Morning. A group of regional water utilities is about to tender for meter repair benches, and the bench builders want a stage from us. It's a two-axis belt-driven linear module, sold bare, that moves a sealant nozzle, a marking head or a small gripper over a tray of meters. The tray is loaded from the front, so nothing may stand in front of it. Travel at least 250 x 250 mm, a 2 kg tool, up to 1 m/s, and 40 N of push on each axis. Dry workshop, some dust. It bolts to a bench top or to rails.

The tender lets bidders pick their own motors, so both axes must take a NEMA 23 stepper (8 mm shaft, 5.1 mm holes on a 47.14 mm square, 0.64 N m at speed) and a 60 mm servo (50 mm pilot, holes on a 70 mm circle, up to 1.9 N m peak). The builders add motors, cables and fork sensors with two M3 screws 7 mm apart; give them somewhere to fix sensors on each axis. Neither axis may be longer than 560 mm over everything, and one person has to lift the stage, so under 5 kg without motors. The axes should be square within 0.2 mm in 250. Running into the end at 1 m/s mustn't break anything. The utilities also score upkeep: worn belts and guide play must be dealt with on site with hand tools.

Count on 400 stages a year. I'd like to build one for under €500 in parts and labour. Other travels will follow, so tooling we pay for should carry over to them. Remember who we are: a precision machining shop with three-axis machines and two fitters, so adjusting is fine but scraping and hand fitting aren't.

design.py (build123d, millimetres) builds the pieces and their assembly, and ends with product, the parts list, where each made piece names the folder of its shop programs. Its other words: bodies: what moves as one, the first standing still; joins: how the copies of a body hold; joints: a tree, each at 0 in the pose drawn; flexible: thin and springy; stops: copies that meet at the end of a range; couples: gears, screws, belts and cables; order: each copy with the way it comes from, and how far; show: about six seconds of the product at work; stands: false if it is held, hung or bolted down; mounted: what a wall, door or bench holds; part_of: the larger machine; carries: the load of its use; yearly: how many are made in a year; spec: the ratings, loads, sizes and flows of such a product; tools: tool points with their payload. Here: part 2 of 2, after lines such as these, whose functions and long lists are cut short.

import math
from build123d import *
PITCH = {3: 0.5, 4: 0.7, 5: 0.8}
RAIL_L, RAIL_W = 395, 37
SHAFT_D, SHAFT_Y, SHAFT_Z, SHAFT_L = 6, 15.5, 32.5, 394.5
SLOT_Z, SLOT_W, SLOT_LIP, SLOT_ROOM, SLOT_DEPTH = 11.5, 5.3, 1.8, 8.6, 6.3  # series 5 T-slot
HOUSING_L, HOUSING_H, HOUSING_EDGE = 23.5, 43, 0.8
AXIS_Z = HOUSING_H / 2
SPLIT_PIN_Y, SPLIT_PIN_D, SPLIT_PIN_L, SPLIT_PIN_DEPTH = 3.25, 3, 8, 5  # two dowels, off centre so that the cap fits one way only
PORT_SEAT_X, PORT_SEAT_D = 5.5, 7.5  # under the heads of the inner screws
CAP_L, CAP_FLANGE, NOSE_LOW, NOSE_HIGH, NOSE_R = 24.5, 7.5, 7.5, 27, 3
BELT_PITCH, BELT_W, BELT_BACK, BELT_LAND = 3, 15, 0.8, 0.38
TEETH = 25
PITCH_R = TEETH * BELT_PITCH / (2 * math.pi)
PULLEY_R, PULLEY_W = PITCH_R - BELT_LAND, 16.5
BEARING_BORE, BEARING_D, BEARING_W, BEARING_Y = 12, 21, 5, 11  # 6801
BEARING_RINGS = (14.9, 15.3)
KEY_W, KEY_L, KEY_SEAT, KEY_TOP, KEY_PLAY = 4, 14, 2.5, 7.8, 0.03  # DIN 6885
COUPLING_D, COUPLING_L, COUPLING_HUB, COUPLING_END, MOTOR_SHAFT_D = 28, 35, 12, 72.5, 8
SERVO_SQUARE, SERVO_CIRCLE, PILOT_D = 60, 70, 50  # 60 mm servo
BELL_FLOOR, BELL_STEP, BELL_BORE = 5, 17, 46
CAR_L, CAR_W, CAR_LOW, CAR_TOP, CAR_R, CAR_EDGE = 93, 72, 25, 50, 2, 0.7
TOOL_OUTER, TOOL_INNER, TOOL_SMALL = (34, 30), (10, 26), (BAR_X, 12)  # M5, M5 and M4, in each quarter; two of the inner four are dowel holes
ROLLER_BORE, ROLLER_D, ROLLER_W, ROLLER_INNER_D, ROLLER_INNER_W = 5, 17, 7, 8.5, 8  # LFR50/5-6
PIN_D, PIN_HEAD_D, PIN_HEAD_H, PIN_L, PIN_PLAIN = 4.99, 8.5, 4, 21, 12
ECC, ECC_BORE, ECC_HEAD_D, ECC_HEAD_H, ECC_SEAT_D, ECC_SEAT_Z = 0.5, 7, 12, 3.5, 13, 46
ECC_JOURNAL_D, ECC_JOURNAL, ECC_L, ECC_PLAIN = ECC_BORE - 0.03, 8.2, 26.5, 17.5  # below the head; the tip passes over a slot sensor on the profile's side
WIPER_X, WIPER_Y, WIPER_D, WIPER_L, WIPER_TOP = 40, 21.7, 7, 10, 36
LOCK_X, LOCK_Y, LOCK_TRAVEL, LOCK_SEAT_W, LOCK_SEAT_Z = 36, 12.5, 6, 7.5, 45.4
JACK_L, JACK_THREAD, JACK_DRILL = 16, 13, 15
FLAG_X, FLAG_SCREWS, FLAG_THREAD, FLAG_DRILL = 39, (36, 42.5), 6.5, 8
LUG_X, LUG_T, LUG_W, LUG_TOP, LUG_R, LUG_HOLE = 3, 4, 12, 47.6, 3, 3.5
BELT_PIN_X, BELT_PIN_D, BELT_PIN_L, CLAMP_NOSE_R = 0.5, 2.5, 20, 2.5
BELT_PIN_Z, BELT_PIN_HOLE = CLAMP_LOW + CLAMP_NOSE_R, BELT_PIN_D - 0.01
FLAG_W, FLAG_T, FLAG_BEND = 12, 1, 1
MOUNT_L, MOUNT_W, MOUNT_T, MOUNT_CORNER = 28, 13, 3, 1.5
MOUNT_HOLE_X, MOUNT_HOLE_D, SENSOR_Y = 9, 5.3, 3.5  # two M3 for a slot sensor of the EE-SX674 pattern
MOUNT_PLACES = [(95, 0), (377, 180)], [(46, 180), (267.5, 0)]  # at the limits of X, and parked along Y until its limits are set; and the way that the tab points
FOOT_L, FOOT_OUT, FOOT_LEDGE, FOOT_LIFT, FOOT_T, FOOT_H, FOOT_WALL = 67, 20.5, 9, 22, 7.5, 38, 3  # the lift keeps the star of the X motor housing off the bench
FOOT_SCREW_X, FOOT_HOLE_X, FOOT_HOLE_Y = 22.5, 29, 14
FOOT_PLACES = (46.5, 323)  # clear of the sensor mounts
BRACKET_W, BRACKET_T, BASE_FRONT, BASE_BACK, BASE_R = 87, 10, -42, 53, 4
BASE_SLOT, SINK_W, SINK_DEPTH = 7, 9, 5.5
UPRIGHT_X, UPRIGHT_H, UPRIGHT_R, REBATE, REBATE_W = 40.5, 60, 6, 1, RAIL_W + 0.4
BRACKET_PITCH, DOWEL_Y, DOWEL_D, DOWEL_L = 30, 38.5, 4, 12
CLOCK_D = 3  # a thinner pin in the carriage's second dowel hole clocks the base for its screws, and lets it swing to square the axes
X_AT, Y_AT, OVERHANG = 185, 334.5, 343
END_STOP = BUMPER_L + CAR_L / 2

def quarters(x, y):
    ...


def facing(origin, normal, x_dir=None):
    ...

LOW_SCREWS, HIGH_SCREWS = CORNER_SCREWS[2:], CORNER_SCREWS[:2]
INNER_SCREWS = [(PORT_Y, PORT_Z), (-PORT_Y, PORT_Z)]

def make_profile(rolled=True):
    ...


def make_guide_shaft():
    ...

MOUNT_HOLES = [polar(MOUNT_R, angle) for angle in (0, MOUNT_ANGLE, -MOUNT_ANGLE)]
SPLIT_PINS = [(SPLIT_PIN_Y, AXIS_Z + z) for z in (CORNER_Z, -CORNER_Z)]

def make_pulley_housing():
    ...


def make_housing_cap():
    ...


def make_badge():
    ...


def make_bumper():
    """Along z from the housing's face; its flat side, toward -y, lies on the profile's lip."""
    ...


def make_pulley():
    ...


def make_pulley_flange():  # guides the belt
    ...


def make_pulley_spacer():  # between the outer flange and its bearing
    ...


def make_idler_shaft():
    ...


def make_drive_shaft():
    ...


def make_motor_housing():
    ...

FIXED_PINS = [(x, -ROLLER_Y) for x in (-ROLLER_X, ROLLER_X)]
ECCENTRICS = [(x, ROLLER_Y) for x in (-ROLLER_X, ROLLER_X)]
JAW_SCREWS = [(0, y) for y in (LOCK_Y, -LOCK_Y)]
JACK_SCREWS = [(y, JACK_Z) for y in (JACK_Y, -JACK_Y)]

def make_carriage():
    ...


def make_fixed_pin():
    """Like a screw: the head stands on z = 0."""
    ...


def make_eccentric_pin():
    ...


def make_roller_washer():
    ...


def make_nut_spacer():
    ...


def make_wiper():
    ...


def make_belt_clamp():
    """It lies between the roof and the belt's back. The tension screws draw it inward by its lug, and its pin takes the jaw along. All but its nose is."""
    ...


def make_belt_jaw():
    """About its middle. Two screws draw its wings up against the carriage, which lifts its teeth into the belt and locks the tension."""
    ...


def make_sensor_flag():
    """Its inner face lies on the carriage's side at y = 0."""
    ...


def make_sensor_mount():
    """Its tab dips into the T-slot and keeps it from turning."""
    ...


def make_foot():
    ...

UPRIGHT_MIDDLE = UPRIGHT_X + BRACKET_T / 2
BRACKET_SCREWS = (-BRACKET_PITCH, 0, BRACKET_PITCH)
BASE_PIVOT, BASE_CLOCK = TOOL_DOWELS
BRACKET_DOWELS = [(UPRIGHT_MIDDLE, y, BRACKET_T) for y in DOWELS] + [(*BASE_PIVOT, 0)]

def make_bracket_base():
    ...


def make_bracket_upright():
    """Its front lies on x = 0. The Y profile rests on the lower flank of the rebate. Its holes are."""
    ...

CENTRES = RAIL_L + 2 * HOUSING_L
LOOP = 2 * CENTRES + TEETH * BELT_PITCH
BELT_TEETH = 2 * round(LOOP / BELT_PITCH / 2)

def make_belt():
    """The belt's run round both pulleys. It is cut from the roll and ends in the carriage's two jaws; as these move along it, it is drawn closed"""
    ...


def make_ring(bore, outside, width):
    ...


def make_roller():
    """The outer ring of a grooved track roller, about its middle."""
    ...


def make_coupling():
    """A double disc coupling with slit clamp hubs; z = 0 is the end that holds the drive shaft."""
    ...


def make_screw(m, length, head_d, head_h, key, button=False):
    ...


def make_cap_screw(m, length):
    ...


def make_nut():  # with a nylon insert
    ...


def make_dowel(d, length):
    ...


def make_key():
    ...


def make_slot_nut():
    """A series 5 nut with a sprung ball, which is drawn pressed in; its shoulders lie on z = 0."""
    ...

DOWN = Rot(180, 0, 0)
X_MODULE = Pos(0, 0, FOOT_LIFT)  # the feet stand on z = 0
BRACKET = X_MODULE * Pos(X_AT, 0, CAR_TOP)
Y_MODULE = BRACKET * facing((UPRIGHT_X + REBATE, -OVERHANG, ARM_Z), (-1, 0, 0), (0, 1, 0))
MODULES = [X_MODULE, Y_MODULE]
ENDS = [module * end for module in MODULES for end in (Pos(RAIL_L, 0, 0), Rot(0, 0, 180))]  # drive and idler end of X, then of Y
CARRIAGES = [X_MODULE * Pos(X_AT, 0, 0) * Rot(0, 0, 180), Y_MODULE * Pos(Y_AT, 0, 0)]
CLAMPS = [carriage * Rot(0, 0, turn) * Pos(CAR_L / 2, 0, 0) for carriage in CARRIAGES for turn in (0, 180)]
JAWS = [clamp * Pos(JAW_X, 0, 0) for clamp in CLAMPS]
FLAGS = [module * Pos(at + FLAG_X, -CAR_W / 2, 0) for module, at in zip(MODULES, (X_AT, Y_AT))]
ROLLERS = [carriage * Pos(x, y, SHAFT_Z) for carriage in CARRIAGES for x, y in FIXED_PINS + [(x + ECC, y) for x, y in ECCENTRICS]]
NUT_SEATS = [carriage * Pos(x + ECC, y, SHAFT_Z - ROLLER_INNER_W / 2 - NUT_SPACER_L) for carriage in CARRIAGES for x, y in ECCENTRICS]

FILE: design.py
FEET = [X_MODULE * Pos(x, 0, -FOOT_LIFT) * Rot(0, 0, turn) * Pos(0, RAIL_W / 2, 0) for x in FOOT_PLACES for turn in (180, 0)]
MOUNTS = [module * facing((x, -RAIL_W / 2, SLOT_Z), (0, -1, 0), (1, 0, 0)) * Rot(0, 0, turn) for module, places in zip(MODULES, MOUNT_PLACES) for x, turn in places]
# each pulley's axis, with z toward the motor's side; each pulley is turned so that its grooves take the belt's teeth
AXLES = [module * facing((x, 0, AXIS_Z), (0, -1, 0), (1, 0, 0)) for module in MODULES for x in (RAIL_L + HOUSING_L, -HOUSING_L)]
LAG = math.degrees(-CENTRES % (LOOP / BELT_TEETH) / PITCH_R)
PHASES = 2 * [90 - LAG, -90 - LAG]
PULLEYS = [axle * Rot(0, 0, phase) for axle, phase in zip(AXLES, PHASES)]
BELLS = [axle * Pos(0, 0, RAIL_W / 2) for axle in AXLES[::2]]
COUPLINGS = [axle * Pos(0, 0, COUPLING_END - COUPLING_L) * Rot(0, 0, turn) for axle, turn in zip(AXLES[::2], (105, 20))]
# the faces of the T-slots at each nut, z outward
FOOT_SLOTS = [foot * facing((x, 0, FOOT_LIFT + SLOT_Z), (0, 1, 0), (-x, 0, 0)) for foot in FEET for x in (FOOT_SCREW_X, -FOOT_SCREW_X)]
ARM_SLOTS = [Y_MODULE * Pos(OVERHANG + y, 0, 0) * DOWN for y in BRACKET_SCREWS]
MOUNT_SLOTS = [mount * Pos(-MOUNT_HOLE_X, 0, 0) for mount in MOUNTS]  # two of X, then two of Y


def lengthwise(x, screws):
    """Places at every end of the profiles, x out from it, with z outward."""
    return [end * facing((x, y, z), (1, 0, 0), (0, 1, 0)) for end in ENDS for y, z in screws]


if __name__ == "__main__":
    profile, guide_shaft, housing, cap = make_profile(), make_guide_shaft(), make_pulley_housing(), make_housing_cap()
    badge, bumper, pulley, flange, pulley_spacer = make_badge(), make_bumper(), make_pulley(), make_pulley_flange(), make_pulley_spacer()
    drive_shaft, idler_shaft, motor_housing, coupling = make_drive_shaft(), make_idler_shaft(), make_motor_housing(), make_coupling()
    carriage, fixed_pin, eccentric_pin, wiper, clamp = make_carriage(), make_fixed_pin(), make_eccentric_pin(), make_wiper(), make_belt_clamp()
    flag, mount, foot, belt, jaw = make_sensor_flag(), make_sensor_mount(), make_foot(), make_belt(), make_belt_jaw()
    bearing_inner, bearing_outer = make_ring(BEARING_BORE, BEARING_RINGS[0], BEARING_W), make_ring(BEARING_RINGS[1], BEARING_D, BEARING_W)
    roller, roller_inner, washer, nut_spacer = make_roller(), make_ring(ROLLER_BORE, ROLLER_INNER_D, ROLLER_INNER_W), make_roller_washer(), make_nut_spacer()
    nut, slot_nut, key = make_nut(), make_slot_nut(), make_key()
    belt_pin, dowel, cap_dowel = make_dowel(BELT_PIN_D, BELT_PIN_L), make_dowel(DOWEL_D, DOWEL_L), make_dowel(SPLIT_PIN_D, SPLIT_PIN_L)
    m3x16, m4x8, m4x12, m4x16, m4x40 = (make_cap_screw(*size) for size in ((3, JACK_L), (4, 8), (4, 12), (4, 16), (4, 40)))
    m5x10, m5x12, m5x16 = (make_cap_screw(5, length) for length in (10, 12, 16))
    foot_screw, flag_screw, mount_screw = make_screw(5, 8, 8.5, 3.5, 3), make_screw(3, 6, 5.7, 1.65, 2, True), make_screw(5, 8, 9.5, 2.75, 3, True)
    sides = [place * side for place in PULLEYS for side in (Location(), DOWN)]
    assembly = Compound(children=[
        *[module * profile for module in MODULES],  # Profile
        *[module * Pos(RAIL_L / 2, y, SHAFT_Z) * guide_shaft for module in MODULES for y in (-SHAFT_Y, SHAFT_Y)],  # Guide shaft
        *[end * housing for end in ENDS],  # Pulley housing
        *[end * Pos(HOUSING_L, 0, 0) * cap for end in ENDS],  # Housing cap
        *[place * cap_dowel for place in lengthwise(HOUSING_L - SPLIT_PIN_L / 2, SPLIT_PINS)],  # Cap dowel
        *[place * badge for place in lengthwise(HOUSING_L + CAP_L, [(0, (NOSE_LOW + NOSE_HIGH) / 2)])],  # Badge
        *[place * Rot(0, 180, 0) * bumper for place in lengthwise(0, HIGH_SCREWS)],  # Bumper
        *[place * m4x16 for place in lengthwise(PORT_SEAT_X, INNER_SCREWS)],  # Housing screw
        *[place * m4x16 for place in lengthwise(HOUSING_L + CAP_FLANGE, HIGH_SCREWS)],  # Cap screw
        *[place * m4x40 for place in lengthwise(HOUSING_L + CAP_FLANGE, LOW_SCREWS)],  # Through screw
        *[place * pulley for place in PULLEYS],  # Pulley
        *[place * Pos(0, 0, PULLEY_W / 2) * flange for place in sides],  # Pulley flange
        *[place * Pos(0, 0, -BEARING_Y) * pulley_spacer for place in PULLEYS],  # Pulley spacer
        *[place * drive_shaft for place in PULLEYS[::2]],  # Drive shaft
        *[place * idler_shaft for place in PULLEYS[1::2]],  # Idler shaft
        *[place * facing((BEARING_BORE / 2 - KEY_SEAT, 0, 0), (1, 0, 0), (0, 0, 1)) * key for place in PULLEYS[::2]],  # Key
        *[place * Pos(0, 0, BEARING_Y) * bearing_inner for place in sides],  # Bearing inner ring
        *[place * Pos(0, 0, BEARING_Y) * bearing_outer for place in sides],  # Bearing outer ring
        *[module * belt for module in MODULES],  # Belt
        *[place * motor_housing for place in BELLS],  # Motor housing
        *[place * Pos(x, y, BELL_FLOOR) * m4x12 for place in BELLS for x, y in MOUNT_HOLES],  # Motor housing screw
        *[place * coupling for place in COUPLINGS],  # Coupling
        *[place * carriage for place in CARRIAGES],  # Carriage
        *[place * roller for place in ROLLERS],  # Roller
        *[place * Pos(0, 0, -ROLLER_INNER_W / 2) * roller_inner for place in ROLLERS],  # Roller inner ring
        *[place * Pos(0, 0, ROLLER_INNER_W / 2) * washer for place in ROLLERS],  # Roller washer
        *[place * Pos(x, y, SHAFT_Z - ROLLER_INNER_W / 2) * DOWN * fixed_pin for place in CARRIAGES for x, y in FIXED_PINS],  # Fixed pin
        *[place * Pos(x, y, ECC_SEAT_Z) * eccentric_pin for place in CARRIAGES for x, y in ECCENTRICS],  # Eccentric pin
        *[place * nut_spacer for place in NUT_SEATS],  # Nut spacer
        *[place * DOWN * nut for place in NUT_SEATS],  # Eccentric nut
        *[place * Pos(x, y, WIPER_TOP) * wiper for place in CARRIAGES for x, y in quarters(WIPER_X, WIPER_Y)],  # Wiper
        *[place * clamp for place in CLAMPS],  # Belt clamp
        *[place * jaw for place in JAWS],  # Belt jaw
        *[place * facing((BELT_PIN_X, -BELT_PIN_L / 2, BELT_PIN_Z), (0, 1, 0)) * belt_pin for place in CLAMPS],  # Belt pin
        *[place * Pos(x, y, LOCK_SEAT_Z) * m4x8 for place in JAWS for x, y in JAW_SCREWS],  # Clamp screw
        *[place * facing((-LUG_X, y, z), (1, 0, 0)) * m3x16 for place in CLAMPS for y, z in JACK_SCREWS],  # Tension screw
        *[place * flag for place in FLAGS],  # Sensor flag
        *[place * facing((0, -FLAG_T, z), (0, -1, 0)) * flag_screw for place in FLAGS for z in FLAG_SCREWS],  # Flag screw
        *[place * mount for place in MOUNTS],  # Sensor mount
        *[place * Pos(0, 0, MOUNT_T) * mount_screw for place in MOUNT_SLOTS],  # Mount screw
        *[place * foot for place in FEET],  # Foot
        *[place * Pos(0, 0, FOOT_WALL) * foot_screw for place in FOOT_SLOTS],  # Foot screw
        *[place * Pos(0, 0, -SLOT_LIP) * slot_nut for place in [*FOOT_SLOTS, *MOUNT_SLOTS[:2], *ARM_SLOTS, *MOUNT_SLOTS[2:]]],  # Slot nut
        BRACKET * make_bracket_base(),  # Bracket base-1
        BRACKET * Pos(UPRIGHT_X, 0, BRACKET_T) * make_bracket_upright(),  # Bracket upright-1
        *[BRACKET * Pos(x, y, BRACKET_T - SINK_DEPTH) * m5x12 for x, y in quarters(*TOOL_OUTER)],  # Base screw
        *[BRACKET * Pos(UPRIGHT_MIDDLE, y, SINK_DEPTH) * DOWN * m5x16 for y in BRACKET_SCREWS],  # Upright screw
        *[BRACKET * Pos(x, y, z - DOWEL_L / 2) * dowel for x, y, z in BRACKET_DOWELS],  # Dowel
        BRACKET * Pos(*BASE_CLOCK, -DOWEL_L / 2) * make_dowel(CLOCK_D, DOWEL_L),  # Clocking pin-1
        *[place * Pos(0, 0, BRACKET_T - SINK_DEPTH) * m5x10 for place in ARM_SLOTS],  # Arm screw
    ])

# ---------------------------------------------------------------- Product

def copies(name, *numbers):
    return [f"{name}-{n}" for n in numbers]


def share(name, k, count):
    """The k-th lot of count copies, from k = 0."""
    return copies(name, *range(k * count + 1, (k + 1) * count + 1))


def way(place, x, y, z):
    """A direction of a place in the product's frame."""
    return [round(v, 6) for v in (place * Pos(x, y, z)).position - place.position]


def spot(place, x=0, y=0, z=0):
    return list((place * Pos(x, y, z)).position)


def fixed_part(m):
    """What stands still in module m."""
    lots = {"Profile": 1, "Guide shaft": 2, "Pulley housing": 2, "Housing cap": 2, "Cap dowel": 4, "Badge": 2, "Bumper": 4, "Housing screw": 4, "Cap screw": 4,
            "Through screw": 4, "Bearing outer ring": 4, "Motor housing": 1, "Motor housing screw": 3, "Belt": 1, "Sensor mount": 2, "Mount screw": 2}
    return [c for name, count in lots.items() for c in share(name, m, count)]


def carriage_part(m):
    lots = {"Carriage": 1, "Roller inner ring": 4, "Roller washer": 4, "Fixed pin": 2, "Eccentric pin": 2, "Nut spacer": 2, "Eccentric nut": 2, "Wiper": 4,
            "Belt clamp": 2, "Belt jaw": 2, "Belt pin": 2, "Clamp screw": 4, "Tension screw": 4, "Sensor flag": 1, "Flag screw": 2}
    return [c for name, count in lots.items() for c in share(name, m, count)]


def shaft_of(e):
    return f"{('Drive', 'Idler')[e % 2]} shaft-{e // 2 + 1}"


def rotor(e):
    driven = [] if e % 2 else share("Key", e // 2, 1) + share("Coupling", e // 2, 1)
    return [shaft_of(e), f"Pulley-{e + 1}", *share("Pulley flange", e, 2), f"Pulley spacer-{e + 1}", *share("Bearing inner ring", e, 2), *driven]


def put(names, place=Location(), direction=(0, 0, 1), travel=30):
    return {"put": names, "from": way(place, *direction), "travel": travel}


def rotor_steps(e):
    """Each part goes on until it stops: on the collar, or on the part before it."""
    place, flanges = PULLEYS[e], share("Pulley flange", e, 2)
    long_end = dict(place=place, direction=(0, 0, -1))
    bearings = [[f"Bearing inner ring-{n}", f"Bearing outer ring-{n}"] for n in (2 * e + 1, 2 * e + 2)]
    return {"group": f"pulley set {e + 1}", "steps": [
        {"put": [shaft_of(e)]},
        put(bearings[0], place, travel=45),
        put(flanges[:1], **long_end),
        *([] if e % 2 else [put(share("Key", e // 2, 1), place, (1, 0, 0), 10)]),
        put([f"Pulley-{e + 1}"], **long_end),
        put(flanges[1:], **long_end),
        put([f"Pulley spacer-{e + 1}"], **long_end),
        put(bearings[1], **long_end),
    ]}


def clamp_steps(c):
    """The carriage lies on its face: the clamp is slid in and its screws are started, and the jaw is laid over it."""
    place = CLAMPS[c]
    return [
        {"group": f"clamp {c + 1}", "steps": [{"put": [f"Belt clamp-{c + 1}"]}, put([f"Belt pin-{c + 1}"], place, (0, 1, 0))]},
        put([f"@clamp {c + 1}"], place, (1, 0, 0)),
        put(share("Tension screw", c, 2), place, (1, 0, 0)),
        put([f"Belt jaw-{c + 1}"], place, (0, 0, -1)),
    ]


def carriage_steps(m):
    place, rollers = CARRIAGES[m], range(4 * m + 1, 4 * m + 5)
    below = dict(place=place, direction=(0, 0, -1))
    return {"group": f"carriage {m + 1}", "steps": [
        {"put": [f"Carriage-{m + 1}"]},
        put(share("Eccentric pin", m, 2), place),
        put(copies("Roller washer", *rollers), **below),
        *[put([f"Roller-{n}", f"Roller inner ring-{n}"], **below) for n in rollers],
        put(share("Fixed pin", m, 2), **below),
        put(share("Nut spacer", m, 2), **below),
        put(share("Eccentric nut", m, 2), **below),
        put(share("Wiper", m, 4), **below),
        *clamp_steps(2 * m),
        *clamp_steps(2 * m + 1),
    ]}


def module_steps(m):
    place, ends, out = MODULES[m], (2 * m, 2 * m + 1), (1, 0, 0)
    steps = [
        {"put": [f"Profile-{m + 1}"]},
        *[put([shaft], place, (0, side, 0), 15) for shaft, side in zip(share("Guide shaft", m, 2), (-1, 1))],  # then the lips are rolled
        put(copies("Slot nut", *(range(1, 11), range(11, 16))[m]), place, (-1, 0, 0), RAIL_L + 5),
        carriage_steps(m),
        put([f"@carriage {m + 1}"], place, out, RAIL_L),
    ]
    for e in ends:
        steps += [
            {"group": f"housing {e + 1}", "steps": [{"put": [f"Pulley housing-{e + 1}"]}, put(share("Cap dowel", e, 2), ENDS[e], out, 15),
                                                    put(share("Bumper", e, 2), ENDS[e], (-1, 0, 0), 15)]},
            put([f"@housing {e + 1}"], ENDS[e], out),
            put(share("Housing screw", e, 2), ENDS[e], out, 40),
            rotor_steps(e),
            put([f"@pulley set {e + 1}"], ENDS[e], out),
        ]
    # The bare belt goes through the profile and round both pulleys, and each end is pushed straight in over its open jaw.
    # The clamp screws lift the jaws into mesh; once the caps are on, the tension screws are set and the clamp screws locked.
    steps += [{"put": [f"Belt-{m + 1}"], "in_place": "threaded"}, put(share("Clamp screw", m, 4), place)]
    for e in ends:
        steps += [
            put([f"Housing cap-{e + 1}"], ENDS[e], out),
            put(share("Cap screw", e, 2) + share("Through screw", e, 2), ENDS[e], out, 60),
            put([f"Badge-{e + 1}"], ENDS[e], out, 10),
        ]
    return steps + [
        put([f"Motor housing-{m + 1}"], BELLS[m], travel=40),
        put(share("Motor housing screw", m, 3), BELLS[m], travel=75),
        put([f"Coupling-{m + 1}"], BELLS[m], travel=50),
        put([f"Sensor flag-{m + 1}"], place, (0, -1, 0)),
        put(share("Flag screw", m, 2), place, (0, -1, 0)),
        put(share("Sensor mount", m, 2), place, (0, -1, 0)),
        put(share("Mount screw", m, 2), place, (0, -1, 0)),
    ]


def made(folder, material, finish, **more):
    return {"folder": folder, "material": material, "finish": finish, **more}


def thread(male, m, start, end):
    return {"male": male, "d": m, "pitch": PITCH[m], "from": start, "to": end}


EXTRUDED, BLACK = "aluminium 6063-T6", "#26262a anodised aluminium"
TRACK_ROLLER = {"bought": "grooved track roller ball bearing LFR50/5-6-2Z, 5 x 17 x 8, for a 6 mm shaft", "material": "bearing steel", "finish": "steel"}
SPINDLES = [f"{axis} {end}" for axis in "XY" for end in ("drive", "idler")]
FIXED, MOVING = ("base", "X carriage"), ("X carriage", "Y carriage")
LEAD = TEETH * BELT_PITCH

product = {
    "name": "Two-axis belt-driven linear module",
    "yearly": 400,
    "pieces": {
        "Profile": made("profile", EXTRUDED, "#b9ad9e anodised aluminium", set=True),
        "Guide shaft": made("guide_shaft", "hardened shaft steel", "chrome"),
        "Pulley housing": made("pulley_housing", EXTRUDED, BLACK),
        "Housing cap": made("housing_cap", EXTRUDED, BLACK),
        "Badge": made("badge", "PET", "#c8323c plastic"),
        "Bumper": made("bumper", "TPU", "#ff6a2a plastic"),
        "Pulley": made("pulley", "aluminium 6061-T6", "aluminium"),
        "Pulley flange": made("pulley_flange", "aluminium 6061-T6", "aluminium"),
        "Drive shaft": made("drive_shaft", "stainless steel 303", "stainless steel"),
        "Idler shaft": made("idler_shaft", "stainless steel 303", "stainless steel"),
        "Motor housing": made("motor_housing", EXTRUDED, BLACK),
        "Carriage": made("carriage", "aluminium 6061-T6", BLACK),
        "Fixed pin": made("fixed_pin", "alloy steel 42CrMo4", "nickel", threads=[thread(True, 5, [0, 0, -PIN_PLAIN], [0, 0, -PIN_L])]),
        "Eccentric pin": made("eccentric_pin", "alloy steel 42CrMo4", "nickel", threads=[thread(True, 5, [ECC, 0, -ECC_PLAIN], [ECC, 0, -ECC_L])]),
        "Wiper": made("wiper", "felt", "white felt"),
        "Belt clamp": made("belt_clamp", EXTRUDED, BLACK),
        "Sensor flag": made("sensor_flag", "stainless steel 304", "stainless steel"),
        "Sensor mount": made("sensor_mount", "aluminium 6061-T6", "#0a8fcb anodised aluminium"),
        "Foot": made("foot", EXTRUDED, BLACK),
        "Bracket base": made("bracket_base", "aluminium 6061-T6", BLACK),
        "Bracket upright": made("bracket_upright", "aluminium 6061-T6", BLACK),
        "Belt jaw": made("belt_jaw", "aluminium 6061-T6", BLACK),
        "Pulley spacer": made("pulley_spacer", "stainless steel 303", "stainless steel"),
        "Roller washer": made("roller_washer", "alloy steel 42CrMo4", "blackened steel"),
        "Nut spacer": made("nut_spacer", "stainless steel 303", "stainless steel"),
        "Belt": {"bought": "timing belt HTD 3M, 15 wide, open, cut from the roll", "material": "rubber", "finish": "black rubber", "flexible": True, "grams": 33},
        "Coupling": {"bought": "double disc clamp coupling 28 x 35, bores 10 and 8, 2 N m", "material": "aluminium", "finish": "#5f8f80 anodised aluminium", "grams": 48},
        "Bearing inner ring": {"bought": "BEARING 6801"},
        "Bearing outer ring": {"bought": "BEARING 6801", "finish": "black rubber"},
        "Roller": {**TRACK_ROLLER, "grams": 7},
        "Roller inner ring": {**TRACK_ROLLER, "grams": 2},
        "Eccentric nut": {"bought": "ISO7040 M5"},
        "Key": {"bought": "parallel key DIN6885 A 4 x 4 x 14, steel C45", "material": "steel C45", "finish": "steel", "grams": 1.6},
        "Belt pin": {"bought": "ISO2338 2.5x20"},
        "Dowel": {"bought": "ISO2338 4x12"},
        "Clocking pin": {"bought": "ISO2338 3x12"},
        "Cap dowel": {"bought": "ISO2338 3x8"},
        "Slot nut": {"bought": "T-slot nut for profile, slot 5, M5, drop-in with ball, steel", "material": "mild steel", "finish": "zinc steel", "grams": 2.2,
                     "threads": [thread(False, 5, [0, 0, 0.8], [0, 0, -3.7])]},
        "Foot screw": {"bought": "low head socket cap screw DIN 7984 M5x8", "material": "steel", "finish": "blackened steel", "grams": 2.5,
                       "threads": [thread(True, 5, [0, 0, 0], [0, 0, -8])]},
        **{name: {"bought": size, "finish": "stainless steel"} for name, size in {
            "Housing screw": "ISO4762 M4x16", "Cap screw": "ISO4762 M4x16", "Through screw": "ISO4762 M4x40", "Motor housing screw": "ISO4762 M4x12",
            "Clamp screw": "ISO4762 M4x8", "Tension screw": "ISO4762 M3x16", "Flag screw": "ISO7380 M3x6", "Mount screw": "ISO7380 M5x8",
            "Base screw": "ISO4762 M5x12", "Upright screw": "ISO4762 M5x16", "Arm screw": "ISO4762 M5x10"}.items()},
    },
    "bodies": {
        "base": fixed_part(0) + share("Foot", 0, 4) + share("Foot screw", 0, 8) + share("Slot nut", 0, 10),
        "X carriage": carriage_part(0) + fixed_part(1) + ["Bracket base-1", "Bracket upright-1", *share("Base screw", 0, 4), *share("Upright screw", 0, 3),
                       *share("Dowel", 0, 3), "Clocking pin-1", *share("Arm screw", 0, 3), *copies("Slot nut", *range(11, 16))],
        "Y carriage": carriage_part(1),
        **{name: rotor(e) for e, name in enumerate(SPINDLES)},
        **{f"roller {n + 1}": [f"Roller-{n + 1}"] for n in range(8)},
    },
    "joins": [
        *[[shaft, f"Profile-{m + 1}", "crimp"] for m in range(2) for shaft in share("Guide shaft", m, 2)],
        *[[copy, f"Pulley housing-{e + 1}", "press"] for e in range(4) for copy in share("Bumper", e, 2) + share("Cap dowel", e, 2)],
        *[[f"Badge-{e + 1}", f"Housing cap-{e + 1}", "glue"] for e in range(4)],
        *[[copy, shaft_of(e), "press"] for e in range(4) for copy in [f"Pulley-{e + 1}", *share("Bearing inner ring", e, 2)]],
        *[[f"Coupling-{m + 1}", f"Drive shaft-{m + 1}", "clamp"] for m in range(2)],
        *[[copy, f"Carriage-{m + 1}", "press"] for m in range(2) for copy in share("Wiper", m, 4)],
        *[[f"Belt pin-{c + 1}", f"Belt clamp-{c + 1}", "press"] for c in range(4)],
        *[[copy, "Bracket base-1", "press"] for copy in [*share("Dowel", 0, 3), "Clocking pin-1"]],
    ],
    # The eccentrics, belt clamps, bracket and sensor mounts are set once and locked; they are drawn as set, but for the parked mounts of Y
    "joints": [
        *[{"name": "XY"[m], "type": "slide", "on": FIXED[m], "moves": MOVING[m], "at": spot(CARRIAGES[m], z=SHAFT_Z), "axis": way(MODULES[m], 1, 0, 0),
           "range": [END_STOP - at, RAIL_L - END_STOP - at]} for m, at in enumerate((X_AT, Y_AT))],
        *[{"name": name, "type": "hinge", "on": FIXED[e // 2], "moves": name, "at": spot(AXLES[e]), "axis": way(AXLES[e], 0, 0, -1)} for e, name in enumerate(SPINDLES)],
        *[{"name": f"roller {n + 1}", "type": "hinge", "on": MOVING[n // 4], "moves": f"roller {n + 1}", "at": spot(place), "axis": way(place, 0, 0, 1)} for n, place in enumerate(ROLLERS)],
    ],
    # the bumpers meet the carriage's own end walls, and can give 4.5 before anything else touches, wherever the belt clamps are set
    "stops": [{"joint": "XY"[m], "at": end - at, "between": [f"Carriage-{m + 1}", f"Bumper-{4 * m + n}"]}
              for m, at in enumerate((X_AT, Y_AT)) for end, n in ((END_STOP, 3), (RAIL_L - END_STOP, 1))],
    "couples": [
        # from each pulley the belt runs straight to the nearer jaw
        *[{"follows": name, "drive": "XY"[e // 2], "ratio": 360 / LEAD, "between": [f"Pulley-{e + 1}", f"Belt jaw-{(2, 1, 3, 4)[e]}"], "belt": f"Belt-{e // 2 + 1}"}
          for e, name in enumerate(SPINDLES)],
        *[{"follows": f"roller {n + 1}", "drive": "XY"[n // 4], "friction": True, "between": [f"Roller-{n + 1}", f"Guide shaft-{(2, 1, 3, 4)[n // 2]}"]} for n in range(8)],
    ],
    "order": [
        *module_steps(0),
        *[step for k, foot in enumerate(FEET) for step in (put([f"Foot-{k + 1}"], foot, (0, 1, 0)), put(share("Foot screw", k, 2), foot, (0, 1, 0)))],
        {"group": "bracket", "steps": [{"put": ["Bracket base-1"]}, put(share("Dowel", 0, 2)), put(["Dowel-3", "Clocking pin-1"], DOWN), put(["Bracket upright-1"]),
                                       put(share("Upright screw", 0, 3), DOWN)]},
        put(["@bracket"]),
        put(share("Base screw", 0, 4)),
        {"group": "Y module", "steps": module_steps(1)},
        put(["@Y module"], direction=(-1, 0, 0), travel=100),
        put(share("Arm screw", 0, 3), direction=(1, 0, 0)),
        # With the base screws snug, the bracket is swung on its dowel until Y runs square to X within 0.1 in 250 by dial gauge.
        # The front screws are locked, then the rear ones with the Y arm off; it goes back against the floor of its rebate.
    ],
    "show": [
        {"move": {"X": 140, "Y": -260}, "seconds": 1.5},
        {"move": {"X": -120}, "seconds": 1.3},
        {"move": {"Y": -40}, "seconds": 1.1},
        {"move": {"X": 100, "Y": -150}, "seconds": 1.1},
        {"move": {"X": 0, "Y": 0}, "seconds": 1},
    ],
    "part_of": "dispensing, marking or handling machine",  # its builder adds the motors, sensors, cables and drives
    # With the payload at full reach, it and the arm put 8.3 N m of roll on the X carriage. That is its limit: the rollers then have a static safety of about 1.5.
    "tools": [{"on": "Carriage-2", "at": spot(CARRIAGES[1], z=CAR_TOP), "payload_kg": 2}],
    "carries": [{"on": ["Carriage-2"], "newtons": 20}],
    "stands": False,
    "mounted": share("Foot", 0, 4),  # on a bench top or on rails
    "spec": {
        "grams": 4340,
        # A NEMA 23 is centred within 0.07 by its four shoulder screws, and a 60 mm servo of up to 200 W (1.9 N m peak) by the pilot bore.
        # The coupling is bored to the buyer's motor: here 8, for the stepper or a flat 100 W servo; 11 or 14 for a 200 W servo.
        "mates": [[bell, face] for bell in share("Motor housing", 0, 2) for face in ("NEMA 23", f"PCD {SERVO_CIRCLE}")],
        # with the builder's NEMA 23 stepper, 8 mm shaft, giving 0.64 N m at speed
        "work": [{"drive": f"{axis} drive", "by": "motor", "out": axis, "travel": RAIL_L - 2 * END_STOP, "newtons": 40, "rated": 640} for axis in "XY"],
        "loads": [{"on": "Carriage-2", "newtons": 20, "way": [0, 0, -1]}, *[{"joint": f"{axis} drive", "newton_metres": 1.9} for axis in "XY"]],
    },
}
